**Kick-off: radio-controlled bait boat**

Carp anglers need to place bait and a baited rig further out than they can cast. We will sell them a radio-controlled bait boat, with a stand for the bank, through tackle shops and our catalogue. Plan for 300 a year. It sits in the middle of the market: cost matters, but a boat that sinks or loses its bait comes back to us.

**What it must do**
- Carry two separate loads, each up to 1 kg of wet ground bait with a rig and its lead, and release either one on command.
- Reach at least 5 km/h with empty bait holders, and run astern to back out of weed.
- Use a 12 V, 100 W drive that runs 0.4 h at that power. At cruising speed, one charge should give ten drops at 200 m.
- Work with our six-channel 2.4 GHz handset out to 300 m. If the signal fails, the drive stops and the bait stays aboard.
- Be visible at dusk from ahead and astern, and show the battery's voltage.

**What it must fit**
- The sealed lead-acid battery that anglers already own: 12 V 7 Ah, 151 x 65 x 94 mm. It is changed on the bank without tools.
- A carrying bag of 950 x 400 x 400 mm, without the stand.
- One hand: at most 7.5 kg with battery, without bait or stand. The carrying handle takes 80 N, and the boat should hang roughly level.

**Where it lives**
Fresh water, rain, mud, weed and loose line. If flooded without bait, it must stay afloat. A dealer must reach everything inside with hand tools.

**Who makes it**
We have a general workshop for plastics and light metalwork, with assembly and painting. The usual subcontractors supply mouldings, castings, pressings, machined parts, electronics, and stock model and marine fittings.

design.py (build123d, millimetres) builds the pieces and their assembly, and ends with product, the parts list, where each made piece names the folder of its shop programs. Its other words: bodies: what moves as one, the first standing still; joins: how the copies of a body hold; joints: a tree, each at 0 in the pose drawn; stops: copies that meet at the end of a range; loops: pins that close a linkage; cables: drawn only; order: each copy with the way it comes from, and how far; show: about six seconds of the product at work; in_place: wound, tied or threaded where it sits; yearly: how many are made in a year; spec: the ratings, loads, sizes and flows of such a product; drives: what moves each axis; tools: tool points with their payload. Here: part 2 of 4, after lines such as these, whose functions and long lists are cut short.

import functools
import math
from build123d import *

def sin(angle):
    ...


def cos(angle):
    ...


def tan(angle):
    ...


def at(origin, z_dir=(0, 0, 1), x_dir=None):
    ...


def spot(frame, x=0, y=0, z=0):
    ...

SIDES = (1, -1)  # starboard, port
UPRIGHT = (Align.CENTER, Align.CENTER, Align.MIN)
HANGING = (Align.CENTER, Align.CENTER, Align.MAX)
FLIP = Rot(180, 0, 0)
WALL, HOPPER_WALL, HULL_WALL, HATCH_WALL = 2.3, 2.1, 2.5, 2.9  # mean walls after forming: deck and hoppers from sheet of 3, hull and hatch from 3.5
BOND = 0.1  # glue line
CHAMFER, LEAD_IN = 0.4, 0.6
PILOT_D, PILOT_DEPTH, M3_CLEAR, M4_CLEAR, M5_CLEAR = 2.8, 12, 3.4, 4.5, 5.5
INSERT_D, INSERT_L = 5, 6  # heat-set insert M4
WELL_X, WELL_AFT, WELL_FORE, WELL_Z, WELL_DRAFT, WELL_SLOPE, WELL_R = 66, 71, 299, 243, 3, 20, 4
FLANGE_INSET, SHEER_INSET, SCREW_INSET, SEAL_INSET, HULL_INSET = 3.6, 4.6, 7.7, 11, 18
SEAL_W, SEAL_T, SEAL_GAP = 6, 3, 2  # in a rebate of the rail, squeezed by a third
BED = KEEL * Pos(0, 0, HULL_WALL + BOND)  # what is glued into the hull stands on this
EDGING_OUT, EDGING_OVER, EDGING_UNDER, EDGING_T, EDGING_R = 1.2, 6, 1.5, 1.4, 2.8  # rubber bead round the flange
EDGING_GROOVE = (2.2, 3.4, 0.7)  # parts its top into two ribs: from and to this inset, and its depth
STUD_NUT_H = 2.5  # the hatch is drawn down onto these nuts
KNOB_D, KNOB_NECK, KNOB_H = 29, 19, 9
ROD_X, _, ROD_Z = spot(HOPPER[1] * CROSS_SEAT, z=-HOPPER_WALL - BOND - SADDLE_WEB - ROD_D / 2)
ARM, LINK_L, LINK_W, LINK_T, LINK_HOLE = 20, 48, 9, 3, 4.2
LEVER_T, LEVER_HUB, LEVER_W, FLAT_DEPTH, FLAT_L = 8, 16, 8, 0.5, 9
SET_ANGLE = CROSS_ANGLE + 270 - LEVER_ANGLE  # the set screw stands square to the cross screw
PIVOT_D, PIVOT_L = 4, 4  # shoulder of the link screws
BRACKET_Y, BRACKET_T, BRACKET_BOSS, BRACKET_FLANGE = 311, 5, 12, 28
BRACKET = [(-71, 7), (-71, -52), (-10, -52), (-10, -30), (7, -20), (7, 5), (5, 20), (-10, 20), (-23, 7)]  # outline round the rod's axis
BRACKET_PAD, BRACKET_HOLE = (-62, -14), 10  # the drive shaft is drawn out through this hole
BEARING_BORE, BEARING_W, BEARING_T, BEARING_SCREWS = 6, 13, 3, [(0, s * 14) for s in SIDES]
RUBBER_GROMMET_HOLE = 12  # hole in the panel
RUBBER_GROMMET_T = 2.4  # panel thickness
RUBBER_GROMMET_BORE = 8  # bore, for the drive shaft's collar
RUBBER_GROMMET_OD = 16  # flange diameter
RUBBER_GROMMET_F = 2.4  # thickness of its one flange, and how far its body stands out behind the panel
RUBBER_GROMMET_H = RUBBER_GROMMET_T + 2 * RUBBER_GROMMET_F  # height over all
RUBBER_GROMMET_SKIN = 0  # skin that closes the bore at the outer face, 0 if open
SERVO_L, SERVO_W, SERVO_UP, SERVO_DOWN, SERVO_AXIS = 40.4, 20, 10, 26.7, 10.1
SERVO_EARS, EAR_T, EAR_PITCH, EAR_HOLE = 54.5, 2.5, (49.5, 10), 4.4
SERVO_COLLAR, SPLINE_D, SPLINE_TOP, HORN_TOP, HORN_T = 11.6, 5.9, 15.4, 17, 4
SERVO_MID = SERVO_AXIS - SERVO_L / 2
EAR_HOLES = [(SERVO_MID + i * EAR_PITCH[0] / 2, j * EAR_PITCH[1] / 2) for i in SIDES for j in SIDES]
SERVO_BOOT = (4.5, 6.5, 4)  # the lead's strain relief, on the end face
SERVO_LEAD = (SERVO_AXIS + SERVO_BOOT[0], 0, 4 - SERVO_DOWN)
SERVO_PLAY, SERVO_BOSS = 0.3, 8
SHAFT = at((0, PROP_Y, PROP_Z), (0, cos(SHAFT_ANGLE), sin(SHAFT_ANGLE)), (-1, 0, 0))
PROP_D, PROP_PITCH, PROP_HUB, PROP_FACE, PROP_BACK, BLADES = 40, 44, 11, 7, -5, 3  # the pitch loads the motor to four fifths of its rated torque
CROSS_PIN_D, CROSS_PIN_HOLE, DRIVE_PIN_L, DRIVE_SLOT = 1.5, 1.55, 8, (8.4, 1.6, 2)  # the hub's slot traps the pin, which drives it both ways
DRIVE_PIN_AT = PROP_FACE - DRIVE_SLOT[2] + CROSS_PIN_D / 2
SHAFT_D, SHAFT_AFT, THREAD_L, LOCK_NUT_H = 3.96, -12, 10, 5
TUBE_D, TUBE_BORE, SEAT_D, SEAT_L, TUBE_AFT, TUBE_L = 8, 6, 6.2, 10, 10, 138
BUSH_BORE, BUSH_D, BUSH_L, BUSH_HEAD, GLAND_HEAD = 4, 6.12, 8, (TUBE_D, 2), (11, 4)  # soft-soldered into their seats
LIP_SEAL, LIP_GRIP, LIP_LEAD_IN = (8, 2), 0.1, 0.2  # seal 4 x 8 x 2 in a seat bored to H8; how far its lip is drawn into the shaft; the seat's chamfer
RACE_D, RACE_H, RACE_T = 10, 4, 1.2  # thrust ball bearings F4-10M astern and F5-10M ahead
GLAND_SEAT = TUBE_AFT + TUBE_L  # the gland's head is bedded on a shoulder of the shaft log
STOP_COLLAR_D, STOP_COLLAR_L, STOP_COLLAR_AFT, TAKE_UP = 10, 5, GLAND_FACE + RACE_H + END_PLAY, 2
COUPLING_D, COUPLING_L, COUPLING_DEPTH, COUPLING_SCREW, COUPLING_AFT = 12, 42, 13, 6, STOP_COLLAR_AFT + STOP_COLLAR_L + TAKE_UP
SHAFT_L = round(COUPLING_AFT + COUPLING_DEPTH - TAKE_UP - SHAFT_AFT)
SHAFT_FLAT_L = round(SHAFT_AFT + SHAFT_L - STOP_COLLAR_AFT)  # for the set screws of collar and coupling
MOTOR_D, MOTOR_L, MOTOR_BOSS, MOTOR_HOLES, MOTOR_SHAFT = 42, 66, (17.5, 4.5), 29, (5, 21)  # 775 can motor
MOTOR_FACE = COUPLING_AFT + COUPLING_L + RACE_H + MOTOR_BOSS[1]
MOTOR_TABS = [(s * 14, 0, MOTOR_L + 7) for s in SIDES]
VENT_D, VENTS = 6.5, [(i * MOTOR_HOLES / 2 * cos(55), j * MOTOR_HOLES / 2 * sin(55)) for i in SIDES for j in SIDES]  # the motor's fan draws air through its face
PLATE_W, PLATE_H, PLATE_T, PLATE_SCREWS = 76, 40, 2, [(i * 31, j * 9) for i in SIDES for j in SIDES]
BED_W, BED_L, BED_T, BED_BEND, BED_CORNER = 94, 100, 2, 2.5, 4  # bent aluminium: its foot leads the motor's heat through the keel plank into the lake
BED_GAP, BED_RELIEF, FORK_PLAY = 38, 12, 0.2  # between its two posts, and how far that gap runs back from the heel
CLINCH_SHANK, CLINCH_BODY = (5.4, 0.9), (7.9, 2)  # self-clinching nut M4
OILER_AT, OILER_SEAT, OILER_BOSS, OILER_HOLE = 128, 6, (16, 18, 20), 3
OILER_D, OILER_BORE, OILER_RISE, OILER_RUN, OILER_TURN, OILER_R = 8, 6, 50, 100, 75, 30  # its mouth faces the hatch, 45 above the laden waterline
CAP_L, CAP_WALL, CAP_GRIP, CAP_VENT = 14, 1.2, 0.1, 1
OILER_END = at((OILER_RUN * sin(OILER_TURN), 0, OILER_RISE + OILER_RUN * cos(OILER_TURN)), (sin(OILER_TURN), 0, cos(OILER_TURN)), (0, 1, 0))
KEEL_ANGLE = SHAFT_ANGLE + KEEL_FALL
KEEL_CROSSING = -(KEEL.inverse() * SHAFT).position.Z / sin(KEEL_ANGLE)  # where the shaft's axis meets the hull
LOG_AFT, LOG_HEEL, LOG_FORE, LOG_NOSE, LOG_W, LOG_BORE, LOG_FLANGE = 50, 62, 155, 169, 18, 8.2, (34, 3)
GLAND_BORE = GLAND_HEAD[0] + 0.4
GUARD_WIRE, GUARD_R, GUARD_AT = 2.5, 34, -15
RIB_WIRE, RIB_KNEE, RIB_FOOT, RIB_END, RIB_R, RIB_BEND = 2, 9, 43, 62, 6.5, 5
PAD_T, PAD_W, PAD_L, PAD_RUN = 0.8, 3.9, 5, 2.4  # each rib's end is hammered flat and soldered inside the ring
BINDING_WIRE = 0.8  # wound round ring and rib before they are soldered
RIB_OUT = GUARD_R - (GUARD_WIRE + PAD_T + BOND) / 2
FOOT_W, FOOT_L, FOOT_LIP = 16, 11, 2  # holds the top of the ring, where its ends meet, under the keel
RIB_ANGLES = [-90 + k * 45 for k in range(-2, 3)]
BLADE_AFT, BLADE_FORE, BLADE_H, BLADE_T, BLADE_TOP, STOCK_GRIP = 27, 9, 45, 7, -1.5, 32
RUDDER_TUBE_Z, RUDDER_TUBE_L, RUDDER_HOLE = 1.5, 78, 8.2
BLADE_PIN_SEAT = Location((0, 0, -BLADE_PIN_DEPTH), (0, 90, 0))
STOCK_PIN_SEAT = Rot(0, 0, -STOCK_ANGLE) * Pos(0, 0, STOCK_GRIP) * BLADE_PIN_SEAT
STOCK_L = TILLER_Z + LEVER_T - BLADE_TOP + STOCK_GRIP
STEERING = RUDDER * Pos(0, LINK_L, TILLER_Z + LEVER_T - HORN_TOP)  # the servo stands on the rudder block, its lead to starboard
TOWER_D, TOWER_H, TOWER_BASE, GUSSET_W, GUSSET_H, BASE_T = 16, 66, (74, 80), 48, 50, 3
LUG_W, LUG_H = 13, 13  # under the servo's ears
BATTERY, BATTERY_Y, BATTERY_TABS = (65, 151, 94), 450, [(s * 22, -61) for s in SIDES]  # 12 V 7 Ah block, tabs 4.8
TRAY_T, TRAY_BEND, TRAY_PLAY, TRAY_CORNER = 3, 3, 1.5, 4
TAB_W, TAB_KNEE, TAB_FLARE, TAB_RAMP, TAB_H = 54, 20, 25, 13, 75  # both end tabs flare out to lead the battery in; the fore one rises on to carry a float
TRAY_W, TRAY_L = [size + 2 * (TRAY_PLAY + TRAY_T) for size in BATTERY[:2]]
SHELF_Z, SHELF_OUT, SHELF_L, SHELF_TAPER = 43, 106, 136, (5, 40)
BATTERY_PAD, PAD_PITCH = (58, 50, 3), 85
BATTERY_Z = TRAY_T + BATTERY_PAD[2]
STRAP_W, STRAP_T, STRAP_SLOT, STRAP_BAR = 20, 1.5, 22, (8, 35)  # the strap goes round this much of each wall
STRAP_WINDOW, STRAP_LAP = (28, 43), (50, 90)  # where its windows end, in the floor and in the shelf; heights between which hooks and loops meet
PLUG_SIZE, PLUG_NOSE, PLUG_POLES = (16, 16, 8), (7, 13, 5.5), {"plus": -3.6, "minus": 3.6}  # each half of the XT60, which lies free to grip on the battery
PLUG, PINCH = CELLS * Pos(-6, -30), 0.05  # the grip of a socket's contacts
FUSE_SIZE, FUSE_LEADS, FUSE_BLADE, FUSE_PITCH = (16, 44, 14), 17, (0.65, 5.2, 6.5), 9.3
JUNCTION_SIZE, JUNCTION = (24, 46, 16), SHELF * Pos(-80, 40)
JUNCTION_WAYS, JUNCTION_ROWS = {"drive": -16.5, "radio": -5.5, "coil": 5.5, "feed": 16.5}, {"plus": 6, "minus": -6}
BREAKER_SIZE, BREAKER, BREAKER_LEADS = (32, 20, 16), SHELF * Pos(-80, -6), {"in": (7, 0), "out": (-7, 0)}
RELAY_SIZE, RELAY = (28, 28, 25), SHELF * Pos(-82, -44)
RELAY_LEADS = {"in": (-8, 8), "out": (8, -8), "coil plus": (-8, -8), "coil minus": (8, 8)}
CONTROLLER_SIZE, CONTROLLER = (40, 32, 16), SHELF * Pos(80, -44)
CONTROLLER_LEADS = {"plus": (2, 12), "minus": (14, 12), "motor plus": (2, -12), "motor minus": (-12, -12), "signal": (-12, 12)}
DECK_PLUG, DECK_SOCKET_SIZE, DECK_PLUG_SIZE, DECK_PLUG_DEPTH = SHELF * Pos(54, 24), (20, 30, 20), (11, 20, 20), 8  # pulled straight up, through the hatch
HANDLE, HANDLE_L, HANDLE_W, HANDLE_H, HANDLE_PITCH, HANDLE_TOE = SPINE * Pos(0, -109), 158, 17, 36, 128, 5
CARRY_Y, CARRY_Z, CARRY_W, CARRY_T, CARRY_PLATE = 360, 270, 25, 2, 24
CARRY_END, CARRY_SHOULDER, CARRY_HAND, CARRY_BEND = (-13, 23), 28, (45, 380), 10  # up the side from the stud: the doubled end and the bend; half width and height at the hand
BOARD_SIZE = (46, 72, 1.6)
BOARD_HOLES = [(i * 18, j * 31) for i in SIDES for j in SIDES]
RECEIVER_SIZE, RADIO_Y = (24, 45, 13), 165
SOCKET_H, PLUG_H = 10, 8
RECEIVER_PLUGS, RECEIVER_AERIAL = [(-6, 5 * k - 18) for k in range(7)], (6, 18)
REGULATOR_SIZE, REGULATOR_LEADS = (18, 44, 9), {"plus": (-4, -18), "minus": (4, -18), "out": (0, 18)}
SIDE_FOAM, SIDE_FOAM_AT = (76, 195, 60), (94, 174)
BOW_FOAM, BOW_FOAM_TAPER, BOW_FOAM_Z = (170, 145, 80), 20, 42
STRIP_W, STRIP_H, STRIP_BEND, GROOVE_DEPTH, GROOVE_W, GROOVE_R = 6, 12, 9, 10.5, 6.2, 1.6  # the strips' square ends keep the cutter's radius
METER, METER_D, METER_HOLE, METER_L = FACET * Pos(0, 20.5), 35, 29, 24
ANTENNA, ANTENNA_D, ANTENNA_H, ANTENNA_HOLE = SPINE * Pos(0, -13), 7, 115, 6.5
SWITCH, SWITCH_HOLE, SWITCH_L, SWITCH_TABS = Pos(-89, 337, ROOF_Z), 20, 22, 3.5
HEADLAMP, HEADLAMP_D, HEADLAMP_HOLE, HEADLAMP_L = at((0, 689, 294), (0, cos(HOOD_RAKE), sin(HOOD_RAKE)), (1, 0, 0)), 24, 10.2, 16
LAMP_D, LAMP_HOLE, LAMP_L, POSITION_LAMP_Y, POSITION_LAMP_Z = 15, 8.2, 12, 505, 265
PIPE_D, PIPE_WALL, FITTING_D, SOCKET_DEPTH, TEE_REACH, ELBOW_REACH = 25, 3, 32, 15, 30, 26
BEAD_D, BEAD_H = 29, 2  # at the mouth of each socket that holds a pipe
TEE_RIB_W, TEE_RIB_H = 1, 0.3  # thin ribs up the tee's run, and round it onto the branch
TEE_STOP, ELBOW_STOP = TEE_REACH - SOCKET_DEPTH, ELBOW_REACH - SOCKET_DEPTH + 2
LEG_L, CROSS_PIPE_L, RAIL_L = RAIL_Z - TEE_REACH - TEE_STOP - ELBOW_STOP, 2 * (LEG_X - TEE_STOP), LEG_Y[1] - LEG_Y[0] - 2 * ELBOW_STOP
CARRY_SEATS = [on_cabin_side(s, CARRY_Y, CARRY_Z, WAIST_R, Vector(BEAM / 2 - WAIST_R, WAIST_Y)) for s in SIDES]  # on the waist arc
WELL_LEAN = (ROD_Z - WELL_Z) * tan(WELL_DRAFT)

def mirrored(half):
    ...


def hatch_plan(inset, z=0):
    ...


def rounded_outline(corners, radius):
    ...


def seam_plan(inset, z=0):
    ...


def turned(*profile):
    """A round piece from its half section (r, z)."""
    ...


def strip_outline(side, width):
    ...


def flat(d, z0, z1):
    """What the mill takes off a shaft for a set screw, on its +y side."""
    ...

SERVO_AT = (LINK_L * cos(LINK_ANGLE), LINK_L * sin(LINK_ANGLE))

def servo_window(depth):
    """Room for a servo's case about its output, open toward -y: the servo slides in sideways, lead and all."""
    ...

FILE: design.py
def servo_bracket(side):
    """Round the rod's axis, y up and z aft; glued to the well's fore wall and under its floor."""
    wall = BRACKET_Y - WELL_FORE - WELL_LEAN - WALL / cos(WELL_DRAFT) - BOND
    floor = WELL_Z - WALL - BOND - ROD_Z
    low, high = floor + 8, BRACKET[0][1]
    holes = [(SERVO_AT[0] + x, SERVO_AT[1] + y) for x, y in EAR_HOLES]
    with BuildPart() as bracket:
        extrude(rounded_outline(BRACKET, 5), amount=BRACKET_T, dir=(0, 0, 1))
        with BuildSketch(Plane.YZ.offset(BRACKET_PAD[0])):
            Polygon((low, 1), (high, 1), (high, wall - high * tan(WELL_DRAFT)), (low, wall - low * tan(WELL_DRAFT)), align=None)
            Polygon((floor - 3, 1), (floor, 1), (floor, BRACKET_FLANGE), (floor - 3, BRACKET_FLANGE), align=None)
        extrude(amount=BRACKET_PAD[1] - BRACKET_PAD[0])
        with Locations(*holes):
            Cylinder(SERVO_BOSS / 2, BRACKET_BOSS, align=UPRIGHT)
            Hole(PILOT_D / 2, 2 * BRACKET_BOSS)
        with Locations(SERVO_AT):
            add(servo_window(BRACKET_BOSS), mode=Mode.SUBTRACT)
        with Locations(*BEARING_SCREWS):
            Cylinder(INSERT_D, INSERT_L + 1, align=UPRIGHT)
            Hole(INSERT_D / 2, 2 * INSERT_L)
        Hole(BRACKET_HOLE / 2, BRACKET_T)
        if side < 0:
            mirror(about=Plane.YZ, mode=Mode.REPLACE)
    return bracket.part


def make_starboard_bracket():
    return servo_bracket(1)


def make_port_bracket():
    return servo_bracket(-1)


def bearing_outline():
    with BuildSketch() as outline:
        SlotCenterPoint((0, 0), BEARING_SCREWS[0], BEARING_W)
        with Locations(*BEARING_SCREWS):
            Circle(M4_CLEAR / 2, mode=Mode.SUBTRACT)
    return outline.sketch.face()


def make_bearing_plate():
    """Carries the drive shaft and stops its collar; its screws' play lines it up with the grommet."""
    with BuildPart() as plate:
        extrude(bearing_outline(), amount=BEARING_T, dir=(0, 0, 1))
        Hole(BEARING_BORE / 2, BEARING_T)
    return plate.part


def lever_outline():
    with BuildSketch() as outline:
        Circle(LEVER_HUB / 2)
        SlotCenterPoint((ARM / 2, 0), (ARM, 0), LEVER_W)
        fillet(outline.vertices().filter_by(lambda v: 0 < v.X < LEVER_HUB / 2 and abs(abs(v.Y) - LEVER_W / 2) < 0.01), 1)
    return outline.sketch.face()


SET_SEAT = at((0, 0, 0), (cos(SET_ANGLE), -sin(SET_ANGLE), 0))


def lever(bore, set_screw):
    with BuildPart() as arm:
        extrude(lever_outline(), amount=LEVER_T / 2, both=True)
        Cylinder(bore / 2, LEVER_T, mode=Mode.SUBTRACT)
        with Locations((ARM, 0)):
            Cylinder(3 / 2, LEVER_T, mode=Mode.SUBTRACT)  # M3
        with Locations(SET_SEAT):
            Cylinder(set_screw / 2, LEVER_HUB, align=UPRIGHT, mode=Mode.SUBTRACT)
    return arm.part


def make_hopper_lever():
    return lever(BEARING_BORE, 4)


def make_tiller():
    return lever(BUSH_BORE, 3)


def make_link():
    with BuildPart() as bar:
        with BuildSketch():
            SlotCenterPoint((LINK_L / 2, 0), (LINK_L, 0), LINK_W)
            with Locations((0, 0), (LINK_L, 0)):
                Circle(LINK_HOLE / 2, mode=Mode.SUBTRACT)
        extrude(amount=LINK_T)
    return bar.part


DRIVE_PIN_SEAT = Location((0, 0, DRIVE_PIN_AT - SHAFT_AFT), (0, 90, 0))


def make_propeller_shaft():
    r = SHAFT_D / 2
    with BuildPart() as shaft:  # M4 at its aft end
        add(turned((0, 0), (r - CHAMFER, 0), (r, CHAMFER), (r, SHAFT_L - CHAMFER), (r - CHAMFER, SHAFT_L), (0, SHAFT_L)))
        with Locations(DRIVE_PIN_SEAT):
            Hole(CROSS_PIN_HOLE / 2, SHAFT_D)
        add(flat(SHAFT_D, SHAFT_L - SHAFT_FLAT_L, SHAFT_L), mode=Mode.SUBTRACT)
    return shaft.part


def make_rudder_stock():
    r = SHAFT_D / 2
    with BuildPart() as stock:
        add(turned((0, 0), (r - CHAMFER, 0), (r, CHAMFER), (r, STOCK_L - CHAMFER), (r - CHAMFER, STOCK_L), (0, STOCK_L)))
        with Locations(STOCK_PIN_SEAT):
            Hole(CROSS_PIN_HOLE / 2, SHAFT_D)
        add(flat(SHAFT_D, STOCK_L - LEVER_T, STOCK_L), mode=Mode.SUBTRACT)
    return stock.part


def bearing_tube(length):
    with BuildPart() as tube:
        Cylinder(TUBE_D / 2, length, align=UPRIGHT)
        Cylinder(TUBE_BORE / 2, length, align=UPRIGHT, mode=Mode.SUBTRACT)
        with Locations((0, 0, 0), (0, 0, length)):
            Cylinder(SEAT_D / 2, 2 * SEAT_L, mode=Mode.SUBTRACT)
    return tube.part


OILER_PORT = at((0, TUBE_D / 2, OILER_AT - TUBE_AFT), (0, 1, 0))


def make_stern_tube():
    with BuildPart() as tube:
        add(bearing_tube(TUBE_L))
        with Locations(OILER_PORT):
            Cylinder(OILER_HOLE / 2, TUBE_D / 2, align=HANGING, mode=Mode.SUBTRACT)
    return tube.part


def make_rudder_tube():
    return bearing_tube(RUDDER_TUBE_L)


def bush_profile(head):
    d, h = head
    return [(d / 2, -h), (d / 2, 0), (BUSH_D / 2, 0), (BUSH_D / 2, BUSH_L - 2 * CHAMFER), (BUSH_D / 2 - CHAMFER / 2, BUSH_L)]


def make_outer_bush():
    with BuildPart() as bush:
        add(turned((BUSH_BORE / 2, -BUSH_HEAD[1]), *bush_profile(BUSH_HEAD), (BUSH_BORE / 2, BUSH_L)))
    return bush.part


def make_gland_bush():
    with BuildPart() as bush:
        add(turned((BUSH_BORE / 2, -GLAND_HEAD[1]), *bush_profile(GLAND_HEAD), (BUSH_BORE / 2, BUSH_L)))
        with Locations(Pos(0, 0, -GLAND_HEAD[1]) * FLIP):
            CounterSinkHole(LIP_SEAL[0] / 2, LIP_SEAL[0] / 2 + LIP_LEAD_IN, LIP_SEAL[1], 90)
    return bush.part


def make_oiler_pipe():
    """An open standpipe of thick oil over the stern tube: its head, 0.01 bar, keeps the lake out and is all that the lip seal bears."""
    with BuildPart() as pipe:
        with BuildLine():
            FilletPolyline((0, 0, 0), (0, 0, OILER_RISE), OILER_END.position, radius=OILER_R)
        with BuildSketch():
            Circle(OILER_D / 2)
            Circle(OILER_BORE / 2, mode=Mode.SUBTRACT)
        sweep()
    return pipe.part


def make_motor_plate():
    with BuildPart() as plate:
        with BuildSketch():
            RectangleRounded(PLATE_W, PLATE_H, 4)
            Circle(MOTOR_BOSS[0] / 2 + 0.1, mode=Mode.SUBTRACT)
            with GridLocations(MOTOR_HOLES, 0, 2, 1):
                Circle(M4_CLEAR / 2, mode=Mode.SUBTRACT)
            with Locations(*PLATE_SCREWS):
                Circle(M4_CLEAR / 2, mode=Mode.SUBTRACT)
            with Locations(*VENTS):
                Circle(VENT_D / 2, mode=Mode.SUBTRACT)
        extrude(amount=PLATE_T)
    return plate.part


def bent_strip(plane, thickness, radius, *line):
    """The section of a sheet whose middle follows the line."""
    with BuildSketch(plane) as section:
        with BuildLine():
            FilletPolyline(*line, radius=radius + thickness / 2)
        trace(line_width=thickness)
    return section.sketch


def floor(z, lift=HULL_WALL + BOND):
    """How far the keel plank's underside, raised by lift, lies above the shaft at z."""
    return (KEEL_CROSSING - z) * tan(KEEL_ANGLE) + lift / cos(KEEL_ANGLE)


MOTOR = SHAFT * Pos(0, 0, MOTOR_FACE)
PLATE = MOTOR * Pos(0, 0, -PLATE_T)
BED_TURN, BED_AXIS = 90 + KEEL_ANGLE, -floor(MOTOR_FACE - PLATE_T)  # the posts' bend; from the heel up their face to the shaft
BED_HEEL = spot(BED.inverse() * PLATE, y=-BED_AXIS).Y  # where the posts' face meets the keel plank
BED_FORK = spot(BED.inverse() * SHAFT, 0, floor(LOG_NOSE), LOG_NOSE).Y + BOND


def bed_gaps():
    """The fork for the shaft log's flange, and the gap for the coupling and the motor's air."""
    with BuildSketch() as gaps:
        with Locations((0, BED_FORK)):
            Rectangle(LOG_FLANGE[0] + 2 * FORK_PLAY, BED_L, align=(Align.CENTER, Align.MAX))
        with Locations((0, BED_HEEL - BED_RELIEF)):
            RectangleRounded(BED_GAP, BED_L, BED_T, align=(Align.CENTER, Align.MIN))
    return gaps.sketch


def make_motor_bed():
    """A foot bonded flat on the keel plank, its fork against the shaft log's nose, and two posts that take the motor plate, metal to metal."""
    face = BED.inverse() * PLATE
    top = spot(face, 0, PLATE_H / 2, -BED_T / 2)
    line = [(BED_HEEL - BED_L, BED_T / 2), (BED_HEEL - BED_T / 2 * tan(BED_TURN / 2), BED_T / 2), (top.Y, top.Z)]
    with BuildPart() as bed:
        extrude(bent_strip(Plane.YZ, BED_T, BED_BEND, *line), amount=BED_W / 2, both=True)
        fillet([bed.edges().sort_by_distance((s * BED_W / 2, *line[k]))[0] for s in SIDES for k in (0, -1)], BED_CORNER)
        extrude(bed_gaps(), amount=BED_L, dir=(0, 0, 1), mode=Mode.SUBTRACT)
        with Locations(face * Pos(0, PLATE_H / 2, -BED_T / 2)):
            Box(BED_GAP, 2 * PLATE_H, 2 * BED_T, mode=Mode.SUBTRACT)
        with Locations(*[face * Pos(x, v) for x, v in PLATE_SCREWS]):
            Hole(CLINCH_SHANK[0] / 2, BED_T)
    return bed.part


def make_shaft_log():
    """Skeg below the hull and tube holder inside it, along the shaft; it is sealed with epoxy, and its flange is glued on the keel plank."""
    level = KEEL_CROSSING + (HULL_WALL + BOND) / sin(KEEL_ANGLE)
    width, length, height = OILER_BOSS
    with BuildPart() as log:
        with BuildSketch(Plane.YZ):
            Polygon((floor(LOG_AFT), LOG_AFT), (floor(LOG_AFT) + LOG_FLANGE[1], LOG_AFT), (floor(LOG_NOSE - 1) + LOG_FLANGE[1], LOG_NOSE - 1), (floor(LOG_NOSE), LOG_NOSE), align=None)
        extrude(amount=LOG_FLANGE[0] / 2, both=True)
        with BuildSketch(Plane.YZ):
            Polygon((0, LOG_AFT), (LOG_W / 2 + 1, LOG_AFT), (floor(LOG_HEEL), LOG_HEEL), (0, level), align=None)
            Polygon((0, level), (0, LOG_FORE), (floor(LOG_FORE), LOG_FORE), align=None)
        extrude(amount=LOG_W / 2, both=True)
        with BuildSketch(Plane.XY.offset(LOG_AFT)):
            Circle(LOG_W / 2)
        extrude(amount=LOG_FORE - LOG_AFT)
        with BuildSketch(Plane.YZ):
            Polygon((0, OILER_AT - length / 2 - height), (height, OILER_AT - length / 2), (height, OILER_AT + length / 2), (0, OILER_AT + length / 2), align=None)
        extrude(amount=width / 2, both=True)
        with Locations((0, 0, LOG_FORE)):
            CounterSinkHole(GLAND_BORE / 2, GLAND_BORE / 2 + CHAMFER, LOG_FORE - GLAND_SEAT + BOND, 90)
        with Locations((0, 0, GLAND_SEAT - BOND)):
            Cylinder(LOG_BORE / 2, GLAND_SEAT, align=HANGING, mode=Mode.SUBTRACT)
            Cone(LOG_BORE / 2, LOG_BORE / 2 + CHAMFER, CHAMFER, align=HANGING, mode=Mode.SUBTRACT)
        with Locations(at((0, height, OILER_AT), (0, 1, 0))):
            Hole(OILER_HOLE / 2 + 0.5, height)
        with BuildSketch(Plane(at((0, OILER_SEAT, OILER_AT), (0, 1, 0), (1, 0, 1)))):  # the pipe's socket has a pointed roof, to print; epoxy fills it
            r = OILER_D / 2 + BOND
            Circle(r)
            Rectangle(r, r, align=(Align.MIN, Align.MAX))
        extrude(amount=height, mode=Mode.SUBTRACT)
        with Locations(*[(RIB_R * cos(a), RIB_R * sin(a), RIB_END + 1) for a in RIB_ANGLES]):
            Cylinder(RIB_WIRE / 2 + BOND, 20, align=HANGING, mode=Mode.SUBTRACT)
    return log.part


def make_guard_ring():
    with BuildPart() as ring:
        Torus(GUARD_R, GUARD_WIRE / 2)
    return ring.part


RIB = [(RIB_OUT, GUARD_AT - PAD_L / 2), (RIB_OUT, RIB_KNEE), (RIB_R, RIB_FOOT), (RIB_R, RIB_END)]


def make_guard_rib():
    neck = GUARD_AT + PAD_L / 2 + PAD_RUN
    with BuildPart() as rib:
        with BuildLine(Plane.XZ):
            FilletPolyline((RIB_OUT, neck), *RIB[1:], radius=RIB_BEND)
        with BuildSketch(Plane((RIB_R, 0, RIB_END))):
            Circle(RIB_WIRE / 2)
        sweep()
        with BuildSketch(Plane((RIB_OUT, 0, neck))):
            Circle(RIB_WIRE / 2)
        with BuildSketch(Plane((RIB_OUT, 0, neck - PAD_RUN))) as pad:
            SlotOverall(PAD_W, PAD_T, rotation=90)
        loft()
        extrude(pad.sketch, amount=-PAD_L)
    return rib.part


def make_guard_foot():
    """Glued under the keel; the ring is potted in its groove."""
    aft, inner = GUARD_AT - GUARD_WIRE / 2, GUARD_R - GUARD_WIRE / 2 - BOND
    fore, low = aft + FOOT_L, inner - FOOT_LIP - 1
    with BuildPart() as foot:
        with BuildSketch(Plane.YZ):
            Polygon((low, aft), (floor(aft, -BOND), aft), (floor(fore, -BOND), fore), (low, fore), align=None)
        extrude(amount=FOOT_W / 2, both=True)
        with BuildSketch(Plane.XY.offset(aft)):
            Circle(GUARD_R + GUARD_WIRE / 2 + BOND)
            Circle(inner, mode=Mode.SUBTRACT)
        extrude(amount=GUARD_WIRE + BOND, mode=Mode.SUBTRACT)
    return foot.part


def make_rudder_blade():
    with BuildPart() as blade:
        with BuildSketch():
            with BuildLine():
                for s in SIDES:
                    Spline((0, BLADE_FORE), (s * BLADE_T / 2, 0), (s * 0.6, -BLADE_AFT), tangents=((s, 0), (-s * 0.15, -1)))
                Line((-0.6, -BLADE_AFT), (0.6, -BLADE_AFT))
            make_face()
        extrude(amount=BLADE_H, dir=(0, 0, -1))
        CounterSinkHole(SHAFT_D / 2 + BOND, SHAFT_D / 2 + BOND + CHAMFER, STOCK_GRIP, 90)
        with Locations(BLADE_PIN_SEAT):
            Hole(CROSS_PIN_HOLE / 2, BLADE_T)
    return blade.part


def make_rudder_block():
    """Carries the rudder tube above the waterline, shuts the hull's hole round it, and holds the servo a link's length ahead."""
    (width, length), top = TOWER_BASE, (BED.inverse() * STEERING).position.Z
    near, back = SERVO_L / 2 + SERVO_PLAY, LINK_L - SERVO_W / 2 - SERVO_PLAY
    far = near + LUG_W
    with BuildPart() as block:
        with BuildSketch():
            with Locations((SERVO_MID, length / 2 - TOWER_D)):
                RectangleRounded(width, length, 5)
        extrude(amount=BASE_T)
        Cylinder(TOWER_D / 2, TOWER_H, align=UPRIGHT)
        with BuildSketch(Plane.XZ):
            Polygon(*mirrored([(GUSSET_W / 2, BASE_T), (TOWER_D / 2 - 1, GUSSET_H)]), align=None)
        with BuildSketch(Plane.YZ):
            Rectangle(back, GUSSET_H, align=(Align.MIN, Align.MIN))
        with BuildSketch(Plane.XZ.offset(BASE_T / 2 - back)):
            with Locations((SERVO_MID, 0)):
                Rectangle(2 * far, top, align=(Align.CENTER, Align.MIN))
        extrude(amount=BASE_T / 2, both=True)
        with BuildSketch(Plane.XZ.offset(-back)):
            for s in SIDES:
                lug = [(near, top), (far, top), (far, 0), (far - BASE_T, 0), (far - BASE_T, top - LUG_H - LUG_W + BASE_T), (near, top - LUG_H)]
                Polygon(*[(SERVO_MID + s * x, z) for x, z in lug[::-s]], align=None)
        extrude(amount=-SERVO_W)
        with Locations((0, 0, TOWER_H)):
            CounterSinkHole(TUBE_D / 2 + BOND, TUBE_D / 2 + BOND + LEAD_IN, TOWER_H, 90)
        with Locations(*[(x, LINK_L + y, top) for x, y in EAR_HOLES]):
            Hole(PILOT_D / 2, PILOT_DEPTH)
    return block.part


def shelf_corners(x=0):
    """The starboard shelf's free edge, moved outward by x."""
    half, (narrower, run) = SHELF_L / 2, SHELF_TAPER
    return [(SHELF_OUT + x, -half), (SHELF_OUT + x, half - run), (SHELF_OUT + x - narrower, half)]


def tab_line():
    """The middle of the tray's floor and end tabs, from aft to fore, as y and z."""
    y, low = (TRAY_L - TRAY_T) / 2, TRAY_T / 2
    out, up = y + TAB_RAMP * sin(TAB_FLARE), TAB_KNEE + TAB_RAMP * cos(TAB_FLARE)
    return [(-out, up), (-y, TAB_KNEE), (-y, low), (y, low), (y, TAB_KNEE), (out, up), (out, TAB_H)]


def make_battery_tray():
    """One heat-bent sheet: a trough for the battery, a shelf to each side and a tab at each end."""
    x, low, high = (TRAY_W - TRAY_T) / 2, TRAY_T / 2, SHELF_Z - TRAY_T / 2
    with BuildPart() as tray:
        extrude(bent_strip(Plane.XZ, TRAY_T, TRAY_BEND, *mirrored([(SHELF_OUT + 1, high), (x, high), (x, low)])), amount=SHELF_L / 2, both=True)
        extrude(rounded_outline(mirrored(shelf_corners()), TRAY_CORNER), amount=SHELF_Z, dir=(0, 0, 1), mode=Mode.INTERSECT)
        extrude(bent_strip(Plane.YZ, TRAY_T, TRAY_BEND, *tab_line()), amount=TAB_W / 2, both=True)
        ends = [Vector(s * TAB_W / 2, *tab_line()[k]) for s in SIDES for k in (0, -1)]
        fillet([tray.edges().sort_by_distance(end)[0] for end in ends], TRAY_CORNER)
        with BuildSketch(Plane.XZ):
            with Locations((STRAP_WINDOW[0], STRAP_BAR[0])):
                Rectangle(TRAY_W, TRAY_W, align=(Align.MIN, Align.MAX))
            with Locations((STRAP_WINDOW[1], STRAP_BAR[1])):
                Rectangle(STRAP_WINDOW[1] - STRAP_WINDOW[0], TRAY_W, align=(Align.MAX, Align.MIN))
            mirror(about=Plane.YZ)
        extrude(amount=STRAP_SLOT / 2, both=True, mode=Mode.SUBTRACT)
    return tray.part


def make_battery_pad():
    with BuildPart() as pad:
        with BuildSketch():
            RectangleRounded(*BATTERY_PAD[:2], TRAY_CORNER)
        extrude(amount=BATTERY_PAD[2])
    return pad.part


def make_lamp_board():
    with BuildPart() as board:
        with BuildSketch():
            Rectangle(*BOARD_SIZE[:2])
            with Locations(*BOARD_HOLES):
                Circle(3.2 / 2, mode=Mode.SUBTRACT)
        extrude(amount=BOARD_SIZE[2])
    return board.part


def make_side_float():
    with BuildPart() as block:
        Box(*SIDE_FOAM)
    return block.part


def make_bow_float():
    width, length, height = BOW_FOAM
    with BuildPart() as block:
        with BuildSketch():
            Trapezoid(width, length, 90 - BOW_FOAM_TAPER)
        extrude(amount=height / 2, both=True)
    return block.part


def pipe(length):
    with BuildPart() as tube:
        Cylinder(PIPE_D / 2, length, align=UPRIGHT)
        Cylinder(PIPE_D / 2 - PIPE_WALL, length, align=UPRIGHT, mode=Mode.SUBTRACT)
    return tube.part


def make_stand_leg():
    return pipe(LEG_L)


def make_stand_cross_pipe():
    return pipe(CROSS_PIPE_L)


def make_stand_rail():
    return pipe(RAIL_L)


# ---------------------------------------------------------------- bought units

def bead():
    with BuildPart() as ring:
        Cylinder(BEAD_D / 2, BEAD_H, align=UPRIGHT)
        fillet(ring.edges().group_by(Axis.Z)[-1], 0.7 * BEAD_H)
    return ring.part


def make_pipe_tee():
    with BuildPart() as tee:
        Cylinder(FITTING_D / 2, 2 * TEE_REACH)
        Cylinder(FITTING_D / 2 - 0.1, TEE_REACH, rotation=(0, 90, 0), align=UPRIGHT)
        chamfer([e for e in tee.edges().filter_by(GeomType.CIRCLE) if e.arc_center.length > TEE_REACH - 1], 1)
        crest = FITTING_D / 2 + TEE_RIB_H
        Box(TEE_RIB_W, 2 * crest, 2 * (TEE_REACH - 2))
        with BuildSketch():
            Circle(crest)
            Rectangle(TEE_REACH - 2, 2 * crest, align=(Align.MIN, Align.CENTER))
        extrude(amount=TEE_RIB_W / 2, both=True)
        with Locations(*[Rot(0, turn, 0) * Pos(0, 0, TEE_REACH) for turn in (0, 90)]):
            add(bead())
        Cylinder(PIPE_D / 2 - PIPE_WALL, 2 * TEE_REACH, mode=Mode.SUBTRACT)
        Cylinder(PIPE_D / 2 - PIPE_WALL - 0.5, TEE_REACH, rotation=(0, 90, 0), align=UPRIGHT, mode=Mode.SUBTRACT)
        for turn in (0, 90, 180):
            with Locations(Rot(0, turn, 0) * Pos(0, 0, TEE_STOP)):
                Cylinder(PIPE_D / 2 + BOND / 2, TEE_REACH, align=UPRIGHT, mode=Mode.SUBTRACT)
    return tee.part

def make_pipe_elbow():
    """Its sockets open toward +x and -z."""
    with BuildPart() as elbow:
        with Locations(Rot(0, 90, 0), Rot(0, 180, 0)):
            add(turned((0, 0), (FITTING_D / 2, 0), (FITTING_D / 2, ELBOW_REACH - 1), (FITTING_D / 2 - 1, ELBOW_REACH), (0, ELBOW_REACH)))
            with Locations((0, 0, ELBOW_REACH)):
                add(bead())
        with BuildSketch():
            Circle(FITTING_D / 2)
            split(bisect_by=Plane.YZ, keep=Keep.BOTTOM)
        revolve(axis=Axis.Y, revolution_arc=90)
        with Locations(*[Rot(0, turn, 0) * Pos(0, 0, ELBOW_STOP) for turn in (90, 180)]):
            Cylinder(PIPE_D / 2 + BOND / 2, ELBOW_REACH, align=UPRIGHT, mode=Mode.SUBTRACT)
    return elbow.part


def make_hatch_edging():
    with BuildPart() as edging:
        with BuildSketch(Plane.XY.offset(-EDGING_OUT)):
            add(hatch_plan(-EDGING_OUT))
            add(hatch_plan(EDGING_OVER), mode=Mode.SUBTRACT)
        extrude(amount=EDGING_OUT + HATCH_WALL + EDGING_T)
        fillet(edging.faces().sort_by(Axis.Z)[-1].outer_wire().edges(), EDGING_R)
        chamfer(edging.faces().sort_by(Axis.Z)[-1].inner_wires()[0].edges(), EDGING_T / 2)
        with BuildSketch(Plane.XY.offset(HATCH_WALL + EDGING_T)):
            add(hatch_plan(EDGING_GROOVE[0]))
            add(hatch_plan(EDGING_GROOVE[1]), mode=Mode.SUBTRACT)
        extrude(amount=EDGING_GROOVE[2], dir=(0, 0, -1), mode=Mode.SUBTRACT)
        extrude(hatch_plan(0), amount=HATCH_WALL, dir=(0, 0, 1), mode=Mode.SUBTRACT)
        extrude(hatch_plan(EDGING_UNDER), amount=EDGING_OUT, dir=(0, 0, -1), mode=Mode.SUBTRACT)
    return edging.part


def make_seam_seal():
    with BuildPart() as seal:
        with BuildSketch():
            add(seam_plan(SEAL_INSET))
            add(seam_plan(SEAL_INSET + SEAL_W), mode=Mode.SUBTRACT)
        extrude(amount=-SEAL_T)
    return seal.part


def make_guard_binding():
    """One turn, aslant round the ring and a rib's pad."""
    r, slant = BINDING_WIRE / 2, math.sqrt(2)
    wide, low, high = PAD_W / 2 * slant + r, RIB_OUT - PAD_T / 2 - r, GUARD_R + GUARD_WIRE / 2 + r
    with BuildPart() as binding:
        with BuildLine(Plane((0, 0, 0), x_dir=(0, 1, 1), z_dir=(0, 1, -1))) as turn:
            FilletPolyline(*mirrored([(wide, low), (wide, RIB_OUT + 1), (GUARD_WIRE / 2 + r, high)]), radius=1.2 * r, close=True)
        with BuildSketch(Plane(turn.line.edges()[0] @ 0, z_dir=turn.line.edges()[0] % 0)):
            Circle(r)
        sweep()
    return binding.part


def make_handle():
    half = HANDLE_L / 2
    with BuildPart() as handle:
        with BuildSketch(Plane.YZ):
            with BuildLine():
                Polyline((-half, HANDLE_TOE), (-half, 0), (22 - half, 0), (22 - half, 10))
                ThreePointArc((22 - half, 10), (0, HANDLE_H - 6), (half - 22, 10))
                Polyline((half - 22, 10), (half - 22, 0), (half, 0), (half, HANDLE_TOE))
                ThreePointArc((half, HANDLE_TOE), (0, HANDLE_H), (-half, HANDLE_TOE))
            make_face()
        extrude(amount=HANDLE_W / 2, both=True)
        fillet([e for e in handle.edges() if e.center().Z > 1], 1.5)
        with GridLocations(0, HANDLE_PITCH, 1, 2):
            Cylinder(5 / 2, 12, align=UPRIGHT, mode=Mode.SUBTRACT)  # M5 inserts
    return handle.part


def make_carrying_strap():
    """Its ends are folded double and sewn, each with an eyelet; drawn as a hand holds it up."""
    low, high = CARRY_END
    run = [spot(CARRY_SEATS[0], 0, up, STUD_NUT_H + CARRY_T) for up in (high - 7, CARRY_SHOULDER)]
    line = mirrored([(p.X, p.Z) for p in run] + [CARRY_HAND])
    with BuildPart() as strap:
        extrude(bent_strip(Plane.XZ.offset(-CARRY_Y), CARRY_T, CARRY_BEND, *line), amount=CARRY_W / 2, both=True)
        for s, seat in zip(SIDES, CARRY_SEATS):
            with Locations(seat * Pos(0, s * (low + high) / 2, STUD_NUT_H)):
                Box(CARRY_W, high - low, 2 * CARRY_T, align=UPRIGHT)
        with Locations(*CARRY_SEATS):
            Cylinder(M5_CLEAR / 2, 20, mode=Mode.SUBTRACT)
    return strap.part


def make_hatch_knob():
    r = KNOB_D / 2
    with BuildPart() as knob:
        add(turned((2.5, 0), (KNOB_NECK / 2, 0), (KNOB_NECK / 2, 3), (r, 5.5), (r, KNOB_H - 1.5), (r - 0.6, KNOB_H - 0.5), (r - 2, KNOB_H - 0.5), (r - 2.5, KNOB_H - 1.2), (r - 4.8, KNOB_H - 1.2), (r - 5.5, KNOB_H),
                   (0, KNOB_H), (0, KNOB_H - 2), (2.5, KNOB_H - 2)))
        with Locations((0, 0, KNOB_H)):
            Torus(r - 8, 0.5, mode=Mode.SUBTRACT)
        with PolarLocations(r + 0.5, 24):
            Cylinder(1, 2 * KNOB_H, mode=Mode.SUBTRACT)
    return knob.part


def make_antenna():
    r = ANTENNA_D / 2
    return turned((0, -10), (3, -10), (3, 0), (6, 0), (6, 1.5), (r, 3.5), (r, ANTENNA_H - 3), (0, ANTENNA_H - 3))


def make_antenna_cap():
    with BuildPart() as cap:
        Cylinder(ANTENNA_D / 2 + 0.7, 10, align=HANGING)
        fillet(cap.edges().group_by(Axis.Z)[-1], 3)
        with Locations((0, 0, -3)):
            Cylinder(ANTENNA_D / 2, 9, align=HANGING, mode=Mode.SUBTRACT)
    return cap.part


def light_strip(side):
    with BuildPart() as strip:
        extrude(strip_outline(side, STRIP_W), amount=STRIP_H, dir=(0, 0, 1))
        fillet(strip.edges().group_by(Axis.Z)[-1], 1.5)
    return strip.part


def make_starboard_light_strip():
    return light_strip(1)


def make_port_light_strip():
    return light_strip(-1)


def make_voltmeter():
    r = METER_D / 2
    with BuildPart() as meter:
        add(turned((0, -METER_L), (14, -METER_L), (14, 0), (r, 0), (r, 1.2), (r - 1, 2.2), (r - 5, 2.2), (r - 5, 1.6), (0, 1.6)))
        with Locations(*[(s * 5, 0, -METER_L) for s in SIDES]):
            Box(0.8, 4.8, 6, align=HANGING)
    return meter.part


def ring_nut(thread, outside, height):
    with BuildPart() as ring:
        Cylinder(outside / 2, height, align=UPRIGHT)
        Cylinder(thread / 2, height, align=UPRIGHT, mode=Mode.SUBTRACT)
        with PolarLocations(outside / 2, 4):
            Box(1.4, 2, 3 * height, mode=Mode.SUBTRACT)
    return ring.part


def make_lamp_holder():
    r = LAMP_D / 2
    return turned((0, -LAMP_L), (4, -LAMP_L), (4, 0), (r, 0), (r, 1.2), (r - 2, 2.8), (5, 2.8), (5, 1), (0, 1))


def lens(d, height, edge):
    with BuildPart() as dome:
        Cylinder(d / 2, height, align=UPRIGHT)
        fillet(dome.edges().group_by(Axis.Z)[-1], edge)
    return dome.part


def make_headlamp():
    """A bezel round a stepped reflector."""
    r = HEADLAMP_D / 2
    return turned((0, -HEADLAMP_L), (5, -HEADLAMP_L), (5, 0), (r, 0), (r, 4), (r - 1, 5.5), (r - 2.5, 5.5), (r - 2.5, 2), (r - 4, 2), (r - 4.5, 1.4), (r - 6.5, 1.4), (3, 0.4), (2.5, 1.6), (0, 2))


def make_switch_body():
    r = SWITCH_HOLE / 2
    with BuildPart() as body:  # snaps in behind the deck
        add(turned((0, -14), (r - 0.1, -14), (r - 0.1, 0), (r + 1.5, 0), (r + 1.5, 2), (r - 1.6, 2), (r - 1.6, -5), (0, -5)))
        with BuildSketch(Plane.YZ):
            Polygon((r - 1, -9), (r + 0.5, -WALL - 1), (r + 0.5, -WALL), (r - 1, -WALL), align=None)
            mirror(about=Plane.YZ)
        extrude(amount=2, both=True)
        with Locations(*[(s * SWITCH_TABS, 0, -14) for s in SIDES]):
            Box(0.8, 4.8, SWITCH_L - 14, align=HANGING)
    return body.part


def make_switch_rocker():
    with BuildPart() as rocker:
        Sphere(SWITCH_HOLE / 2 - 1.7)
        split(bisect_by=Plane((0, 0, 4), z_dir=(0, sin(10), cos(10))), keep=Keep.BOTTOM)
        split(bisect_by=Plane.XY.offset(-2))
    return rocker.part


def make_switch_cap():
    """Ribbed, with a tab at its foot to starboard."""
    r = SWITCH_HOLE / 2
    with BuildPart() as cap:
        add(turned((r + 1.5, 0), (r + 2.7, 0), (r + 2.7, 2.6), (r + 1.2, 3.2), (r + 1.2, 4), (r + 2, 4.6), (r + 2, 5.6), (r + 0.4, 6.2), (r + 0.4, 7), (r + 1.1, 7.6),
                   (r + 1.1, 8.8), (r - 1, 10), (r - 3, 10), (r - 3.5, 10.5), (0, 10.5), (0, 9.7), (r - 3.3, 9.2), (r - 1.2, 7.6), (r - 0.8, 3), (r - 0.8, 2), (r + 1.5, 2)))
        with BuildSketch():
            with Locations((r + 2, 0)):
                Ellipse(4, 5)
            Circle(r + 1.5, mode=Mode.SUBTRACT)
        extrude(amount=1.5)
    return cap.part


def make_rubber_grommet_grommet():
    with BuildPart() as grommet:
        with Locations((0, 0, RUBBER_GROMMET_F / 2)):
            Cylinder(RUBBER_GROMMET_OD / 2, RUBBER_GROMMET_F)
        fillet(grommet.edges(), 0.4 * RUBBER_GROMMET_F)
        Cylinder(RUBBER_GROMMET_HOLE / 2, RUBBER_GROMMET_T + RUBBER_GROMMET_F, align=HANGING)  # slides into the panel's hole
        with Locations((0, 0, RUBBER_GROMMET_F - RUBBER_GROMMET_SKIN)):
            Cylinder(RUBBER_GROMMET_BORE / 2, RUBBER_GROMMET_H - RUBBER_GROMMET_SKIN, align=(Align.CENTER, Align.CENTER, Align.MAX), mode=Mode.SUBTRACT)
        rims = grommet.edges().filter_by(GeomType.CIRCLE).filter_by(lambda e: abs(e.radius - RUBBER_GROMMET_BORE / 2) < 0.01).sort_by(Axis.Z)
        fillet(rims[:1] if RUBBER_GROMMET_SKIN else rims, 0.2 * RUBBER_GROMMET_F)
    return grommet.part


def make_servo_case():
    with BuildPart() as case:
        with Locations((SERVO_MID, 0, -SERVO_DOWN)):
            Box(SERVO_L, SERVO_W, SERVO_UP + SERVO_DOWN, align=UPRIGHT)
        fillet(case.edges().filter_by(Axis.Z), 1)
        with BuildSketch():
            with Locations((SERVO_MID, 0)):
                RectangleRounded(SERVO_EARS, SERVO_W - 1, 1.5)
            with Locations(*EAR_HOLES):
                Circle(EAR_HOLE / 2, mode=Mode.SUBTRACT)
        extrude(amount=EAR_T)
        Cylinder(6.5, SERVO_COLLAR, align=UPRIGHT)
        with Locations(SERVO_LEAD):
            Box(*SERVO_BOOT, align=(Align.MAX, Align.CENTER, Align.CENTER))
        with Locations((0, 0, SERVO_COLLAR)):
            Hole(SPLINE_D / 2 + 0.05, 8)
    return case.part


def make_servo_output():
    r = SPLINE_D / 2
    return turned((0, SERVO_COLLAR - 7.9), (r, SERVO_COLLAR - 7.9), (r, SPLINE_TOP), (1.5, SPLINE_TOP), (1.5, SPLINE_TOP - 6), (0, SPLINE_TOP - 6))


def make_servo_horn():
    with BuildPart() as horn:
        with BuildSketch(Plane.XY.offset(HORN_TOP)):
            SlotCenterPoint((ARM / 2, 0), (ARM, 0), LEVER_W)
        extrude(amount=-HORN_T)
        with Locations((0, 0, HORN_TOP)):
            Cylinder(5, HORN_TOP - SERVO_COLLAR - 0.5, align=HANGING)
            Hole(3.2 / 2)
            with Locations((ARM, 0)):
                Hole(3 / 2)  # M3
        Cylinder(SPLINE_D / 2, SPLINE_TOP, align=UPRIGHT, mode=Mode.SUBTRACT)
    return horn.part


def make_motor_case():
    r = MOTOR_D / 2
    with BuildPart() as case:
        add(turned((2.55, -MOTOR_BOSS[1]), (MOTOR_BOSS[0] / 2, -MOTOR_BOSS[1]), (MOTOR_BOSS[0] / 2, 0), (r - 1, 0), (r, 1), (r, 14), (r + 1, 14), (r + 1, 46), (r, 46),
                   (r, MOTOR_L), (7.5, MOTOR_L), (7.5, MOTOR_L + 4), (2.55, MOTOR_L + 4)))
        with GridLocations(MOTOR_HOLES, 0, 2, 1):
            Cylinder(4 / 2, 6, align=UPRIGHT, mode=Mode.SUBTRACT)  # M4
        with Locations(*VENTS):
            Cylinder(VENT_D / 2 - 0.5, 6, align=UPRIGHT, mode=Mode.SUBTRACT)
        with Locations(*MOTOR_TABS):
            Box(0.8, 4.8, 7, align=HANGING)
        with Locations((0, 0, MOTOR_L - 11)):
            with PolarLocations(r, 4, start_angle=45):
                Box(4, 10, 6, mode=Mode.SUBTRACT)  # cooling slots
    return case.part


def make_motor_rotor():
    d, length = MOTOR_SHAFT
    with BuildPart() as rotor:
        with Locations((0, 0, -length)):
            Cylinder(d / 2, length + MOTOR_L + 4, align=UPRIGHT)
        add(flat(d, -length, 14 - length), mode=Mode.SUBTRACT)
    return rotor.part


COUPLING_SCREWS = [(COUPLING_SCREW, BUSH_BORE), (COUPLING_L - COUPLING_SCREW, MOTOR_SHAFT[0])]  # place and bore


def make_coupling():
    """Two universal joints in a row, which take the motor's offset and angle; drawn straight, as one piece"""
    with BuildPart() as coupling:
        Cylinder(COUPLING_D / 2, COUPLING_L, align=UPRIGHT)
        chamfer(coupling.edges().filter_by(GeomType.CIRCLE), CHAMFER)
        with Locations(*[(0, 0, COUPLING_L / 2 + s * 4.5) for s in SIDES]):
            with PolarLocations(COUPLING_D / 2, 4, start_angle=45):
                Box(6, 3, 6, mode=Mode.SUBTRACT)  # between the yokes
        for end, (z, bore) in zip((FLIP, Pos(0, 0, COUPLING_L)), COUPLING_SCREWS):
            with Locations(end):
                Hole(bore / 2, COUPLING_DEPTH)
            with Locations(at((0, 0, z), (0, 1, 0))):
                Cylinder(3 / 2, COUPLING_D, align=UPRIGHT, mode=Mode.SUBTRACT)  # M3
    return coupling.part


def thrust_race(bore):
    """The washer that turns with the shaft, and on it the caged balls, drawn as a ring"""
    inner, outer, cage = bore / 2, RACE_D / 2 - 0.1, 0.5
    return turned((inner, 0), (outer, 0), (outer, RACE_T), (outer - cage, RACE_T), (outer - cage, RACE_H - RACE_T), (inner + cage, RACE_H - RACE_T), (inner + cage, RACE_T), (inner, RACE_T))


def make_lip_seal():
    """Its lip points to +z, into the tube."""
    r, lip, width = LIP_SEAL[0] / 2, SHAFT_D / 2 - LIP_GRIP, LIP_SEAL[1]
    return turned((r, 0), (r, width), (r - 0.6, width), (r - 0.7, 0.8), (lip + 0.8, 0.8), (lip + 0.5, width - 0.2), (lip, width - 0.4), (lip + 0.4, 0))


def make_oiler_cap():
    """Pushed over the pipe's mouth; its pinhole lets the oil breathe."""
    bore, outside = OILER_D / 2 - CAP_GRIP, OILER_D / 2 + CAP_WALL
    with BuildPart() as cap:
        add(turned((bore + CHAMFER, -CAP_L), (outside, -CAP_L), (outside, CAP_WALL), (CAP_VENT / 2, CAP_WALL), (CAP_VENT / 2, 0), (bore, 0), (bore, 2 * CHAMFER - CAP_L)))
        fillet(cap.faces().sort_by(Axis.Z)[-1].outer_wire().edges(), CAP_WALL)
    return cap.part


STOP_COLLAR_SEAT = at((0, 0, STOP_COLLAR_L / 2), (0, 1, 0))


def make_stop_collar():
    with BuildPart() as collar:
        Cylinder(STOP_COLLAR_D / 2, STOP_COLLAR_L, align=UPRIGHT)
        chamfer(collar.edges().filter_by(GeomType.CIRCLE), CHAMFER)
        Hole(BUSH_BORE / 2, STOP_COLLAR_L)
        with Locations(STOP_COLLAR_SEAT):
            Cylinder(3 / 2, STOP_COLLAR_D, align=UPRIGHT, mode=Mode.SUBTRACT)  # M3
    return collar.part


def make_propeller():  # left-handed
    sections = ((3, 7, 2.2), (8, 13, 1.8), (13, 15, 1.4), (17.5, 11, 1), (PROP_D / 2 - 0.1, 4, 0.6))  # radius, chord, thickness
    with BuildPart() as blade:
        for r, chord, thick in sections:
            with BuildSketch(Plane.YZ.offset(r)):
                Ellipse(chord / 2, thick / 2, rotation=-math.degrees(math.atan(PROP_PITCH / (2 * math.pi * r))))
        loft()
    with BuildPart() as propeller:
        add(turned((0, PROP_BACK), (PROP_HUB / 2 - 1, PROP_BACK), (PROP_HUB / 2, 0), (PROP_HUB / 2, PROP_FACE), (0, PROP_FACE)))
        with PolarLocations(0, BLADES, start_angle=90):
            add(blade.part)
        with Locations((0, 0, PROP_FACE)):
            Hole(BUSH_BORE / 2 + 0.02)
            Box(*DRIVE_SLOT, align=HANGING, mode=Mode.SUBTRACT)
    return propeller.part


def make_battery():
    with BuildPart() as battery:
        Box(*BATTERY, align=UPRIGHT)
        fillet(battery.edges().filter_by(Axis.Z), 3)
        with Locations(*[(x, y, BATTERY[2]) for x, y in BATTERY_TABS]):
            Box(4.8, 0.8, 6, align=UPRIGHT)
    return battery.part


def strap_side(z):
    """Half the width of the strap's loop, where it rises from the tray's wall to the battery's top."""
    share = (z - STRAP_BAR[1]) / (BATTERY_Z + BATTERY[2] - STRAP_BAR[1])
    return TRAY_W / 2 + share * (BATTERY[0] - TRAY_W) / 2, z


def tape(half, end, keep):
    """A strip round the outline, as far as the height of its ends."""
    with BuildPart() as strip:
        with BuildSketch(Plane.XZ):
            Polygon(*mirrored(half), align=None)
            offset(amount=STRAP_T)
            Polygon(*mirrored(half), align=None, mode=Mode.SUBTRACT)
        extrude(amount=STRAP_W / 2, both=True)
        split(bisect_by=Plane.XY.offset(end), keep=keep)
    return strip.part


def make_battery_strap():
    """Threaded through the tray before that is glued in; its ends stand up beside the battery."""
    return tape([(BATTERY[0] / 2, BATTERY_Z), *[(TRAY_W / 2, z) for z in STRAP_BAR], strap_side(BATTERY_Z + BATTERY[2])], STRAP_LAP[1], Keep.BOTTOM)


def make_strap_flap():
    """Laid over the battery and pressed onto both ends of the strap."""
    lap = [(x + STRAP_T, z) for x, z in map(strap_side, (STRAP_BAR[1], STRAP_LAP[1] + 1))]
    return tape([*lap, strap_side(BATTERY_Z + BATTERY[2])], STRAP_LAP[0], Keep.TOP)


def unit(size, terminals=(), terminal=(4, 4, 2)):
    """A cased electric unit with its terminals on top."""
    with BuildPart() as case:
        Box(*size, align=UPRIGHT)
        fillet(case.edges().filter_by(Axis.Z), 1.5)
        for x, y in terminals:
            with Locations((x, y, size[2])):
                Box(*terminal, align=UPRIGHT)
    return case.part


def make_speed_controller():
    with BuildPart() as controller:
        add(unit(CONTROLLER_SIZE, CONTROLLER_LEADS.values()))
        with Locations((0, 0, CONTROLLER_SIZE[2])):
            with GridLocations(4, 0, 9, 1):
                Box(1.5, 14, 8, align=UPRIGHT)  # cooling fins
    return controller.part


def make_receiver():
    return unit(RECEIVER_SIZE, RECEIVER_PLUGS + [RECEIVER_AERIAL], (8, 2.6, PLUG_H))


def make_junction_block():
    return unit(JUNCTION_SIZE, [(x, y) for x in JUNCTION_ROWS.values() for y in JUNCTION_WAYS.values()])


def plug_half(side):
    """One half of the XT60, which meets the other at x = 0; the corners of its nose are cut off on one side, as a key."""
    length, width, height = PLUG_NOSE
    with BuildPart() as half:
        Box(*PLUG_SIZE, align=(Align.MIN if side > 0 else Align.MAX, Align.CENTER, Align.MIN))
        with Locations(*[(side * PLUG_SIZE[0], y, PLUG_SIZE[2] / 2) for y in PLUG_POLES.values()]):
            Cylinder(2.2, 4, rotation=(0, 90, 0))  # solder cups
        with BuildSketch(Plane.YZ.offset(-length)) as nose:
            with Locations((0, PLUG_SIZE[2] / 2)):
                Rectangle(width, height if side > 0 else height - PINCH)
            chamfer(nose.vertices().group_by(Axis.X)[-1], 1.8)
        extrude(amount=length, mode=Mode.ADD if side > 0 else Mode.SUBTRACT)
    return half.part


def make_breaker():
    return unit(BREAKER_SIZE, BREAKER_LEADS.values())


def make_relay():
    return unit(RELAY_SIZE, RELAY_LEADS.values())


def make_deck_plug(less=0):
    with BuildPart() as body:
        Box(DECK_PLUG_SIZE[0] - less, *DECK_PLUG_SIZE[1:], align=UPRIGHT)
        chamfer(body.edges().filter_by(Axis.Z).group_by(Axis.Y)[0].sort_by(Axis.X)[0], 1.5)  # key
    return body.part


def make_deck_socket():
    with BuildPart() as socket:
        add(unit(DECK_SOCKET_SIZE))
        with Locations((0, 0, DECK_SOCKET_SIZE[2] - DECK_PLUG_DEPTH)):
            add(make_deck_plug(PINCH), mode=Mode.SUBTRACT)
    return socket.part


def make_regulator():
    return unit(REGULATOR_SIZE, REGULATOR_LEADS.values())


def make_fuse_holder():
    with BuildPart() as holder:
        add(unit(FUSE_SIZE, [(0, s * FUSE_LEADS) for s in SIDES]))
        with Locations((0, 0, FUSE_SIZE[2])):
            with GridLocations(0, FUSE_PITCH, 1, 2):
                Box(FUSE_BLADE[0] - PINCH, *FUSE_BLADE[1:], align=HANGING, mode=Mode.SUBTRACT)  # the contacts pinch the blades
    return holder.part


def make_fuse():
    with BuildPart() as fuse:  # standard blade fuse, ISO 8820-3 type C
        Box(5.1, 19.1, 12, align=UPRIGHT)
        with GridLocations(0, FUSE_PITCH, 1, 2):
            Box(*FUSE_BLADE, align=HANGING)
    return fuse.part


def socket(poles):
    with BuildPart() as housing:  # keyed XH plug in its socket, 2.5 pitch
        Box(2.5 * poles + 2.4, 5.8, 7, align=UPRIGHT)
        Box(2.5 * poles + 0.7, 4.1, SOCKET_H, align=UPRIGHT)
    return housing.part


def make_cable_clip():
    with BuildPart() as clip:
        with BuildSketch(Plane.XZ):
            with Locations((0, 1)):
                Rectangle(18, 2)
            with Locations((0, 5.5)):
                RectangleRounded(13, 10, 2.5)
                RectangleRounded(10, 7, 1, mode=Mode.SUBTRACT)
            with Locations((0, 10)):
                Rectangle(1, 3, mode=Mode.SUBTRACT)
        extrude(amount=6, both=True)
    return clip.part


# ---------------------------------------------------------------- standard parts

def screw(d, length, head_d, head_h, socket_af=0, point=0):
    """Pan or cap head: a cross recess, or a hexagon socket."""
    tip = [(0.1 * d, -length), (d / 2, point - length)] if point else [(0.39 * d, -length), (d / 2, 0.12 * d - length)]
    with BuildPart() as part:
        add(turned((0, -length), *tip, (d / 2, 0), (head_d / 2, 0), (head_d / 2, head_h), (0, head_h)))
        fillet(part.edges().group_by(Axis.Z)[-1], 0.55 * head_h if head_h < d else 0.1 * d)
        with BuildSketch(Plane.XY.offset(head_h)):
            if socket_af:
                RegularPolygon(socket_af / 2, 6, major_radius=False)
            else:
                Rectangle(0.9 * d, 0.22 * d)
                Rectangle(0.22 * d, 0.9 * d)
        extrude(amount=-0.55 * head_h, mode=Mode.SUBTRACT)
    return part.part


def nut(d, af, height):
    with BuildPart() as part:
        with BuildSketch():
            RegularPolygon(af / 2, 6, major_radius=False)
            Circle(d / 2, mode=Mode.SUBTRACT)
        extrude(amount=height)
    return part.part


def lock_nut(d, af, height):
    """With a nylon insert in its crown."""
    with BuildPart() as part:
        add(nut(d, af, 0.8 * d))
        add(turned((d / 2, 0.8 * d), (0.47 * af, 0.8 * d), (0.4 * af, height), (d / 2, height)))
    return part.part


def make_clinch_nut():
    (shank, depth), (body, height) = CLINCH_SHANK, CLINCH_BODY
    return turned((2, -depth), (shank / 2, -depth), (shank / 2, 0), (body / 2, 0), (body / 2, height), (2, height))


def washer(bore, outside, t):
    return turned((bore / 2, 0), (outside / 2, 0), (outside / 2, t), (bore / 2, t))


def set_screw(d, length):
    with BuildPart() as part:
        add(turned((0, -length), (0.39 * d, -length), (d / 2, 0.12 * d - length), (d / 2, 0), (0, 0)))
        with BuildSketch():
            RegularPolygon(d / 4, 6, major_radius=False)
        extrude(amount=-0.39 * d, mode=Mode.SUBTRACT)
    return part.part


def make_hatch_stud():
    with BuildPart() as bolt:
        with BuildSketch():
            RegularPolygon(8 / 2, 6, major_radius=False)
        extrude(amount=3.5)
        Cylinder(5 / 2, 18, align=HANGING)
    return bolt.part


def make_link_screw():
    """Its shoulder stands on z = 0."""
    with BuildPart() as part:
        add(turned((0, -4), (1.5, -4), (1.5, 0), (PIVOT_D / 2, 0), (PIVOT_D / 2, PIVOT_L), (3.5, PIVOT_L), (3.5, PIVOT_L + 3), (0, PIVOT_L + 3)))
        with BuildSketch(Plane.XY.offset(PIVOT_L + 3)):
            RegularPolygon(1, 6, major_radius=False)
        extrude(amount=-2, mode=Mode.SUBTRACT)
    return part.part


def cross_pin(length):
    with BuildPart() as pin:
        Cylinder(CROSS_PIN_D / 2, length, align=UPRIGHT)
        chamfer(pin.edges().filter_by(GeomType.CIRCLE), CROSS_PIN_D / 10)
    return pin.part


# ---------------------------------------------------------------- places

AFT, FORE, UP, DOWN, RIGHT = Vector(0, -1, 0), Vector(0, 1, 0), Vector(0, 0, 1), Vector(0, 0, -1), Vector(1, 0, 0)
BEHIND, UNDER_HOPPER = (Pos(0, 0, -wall) * FLIP for wall in (WALL, HOPPER_WALL))  # the hidden face of a shell, z pointing away from it
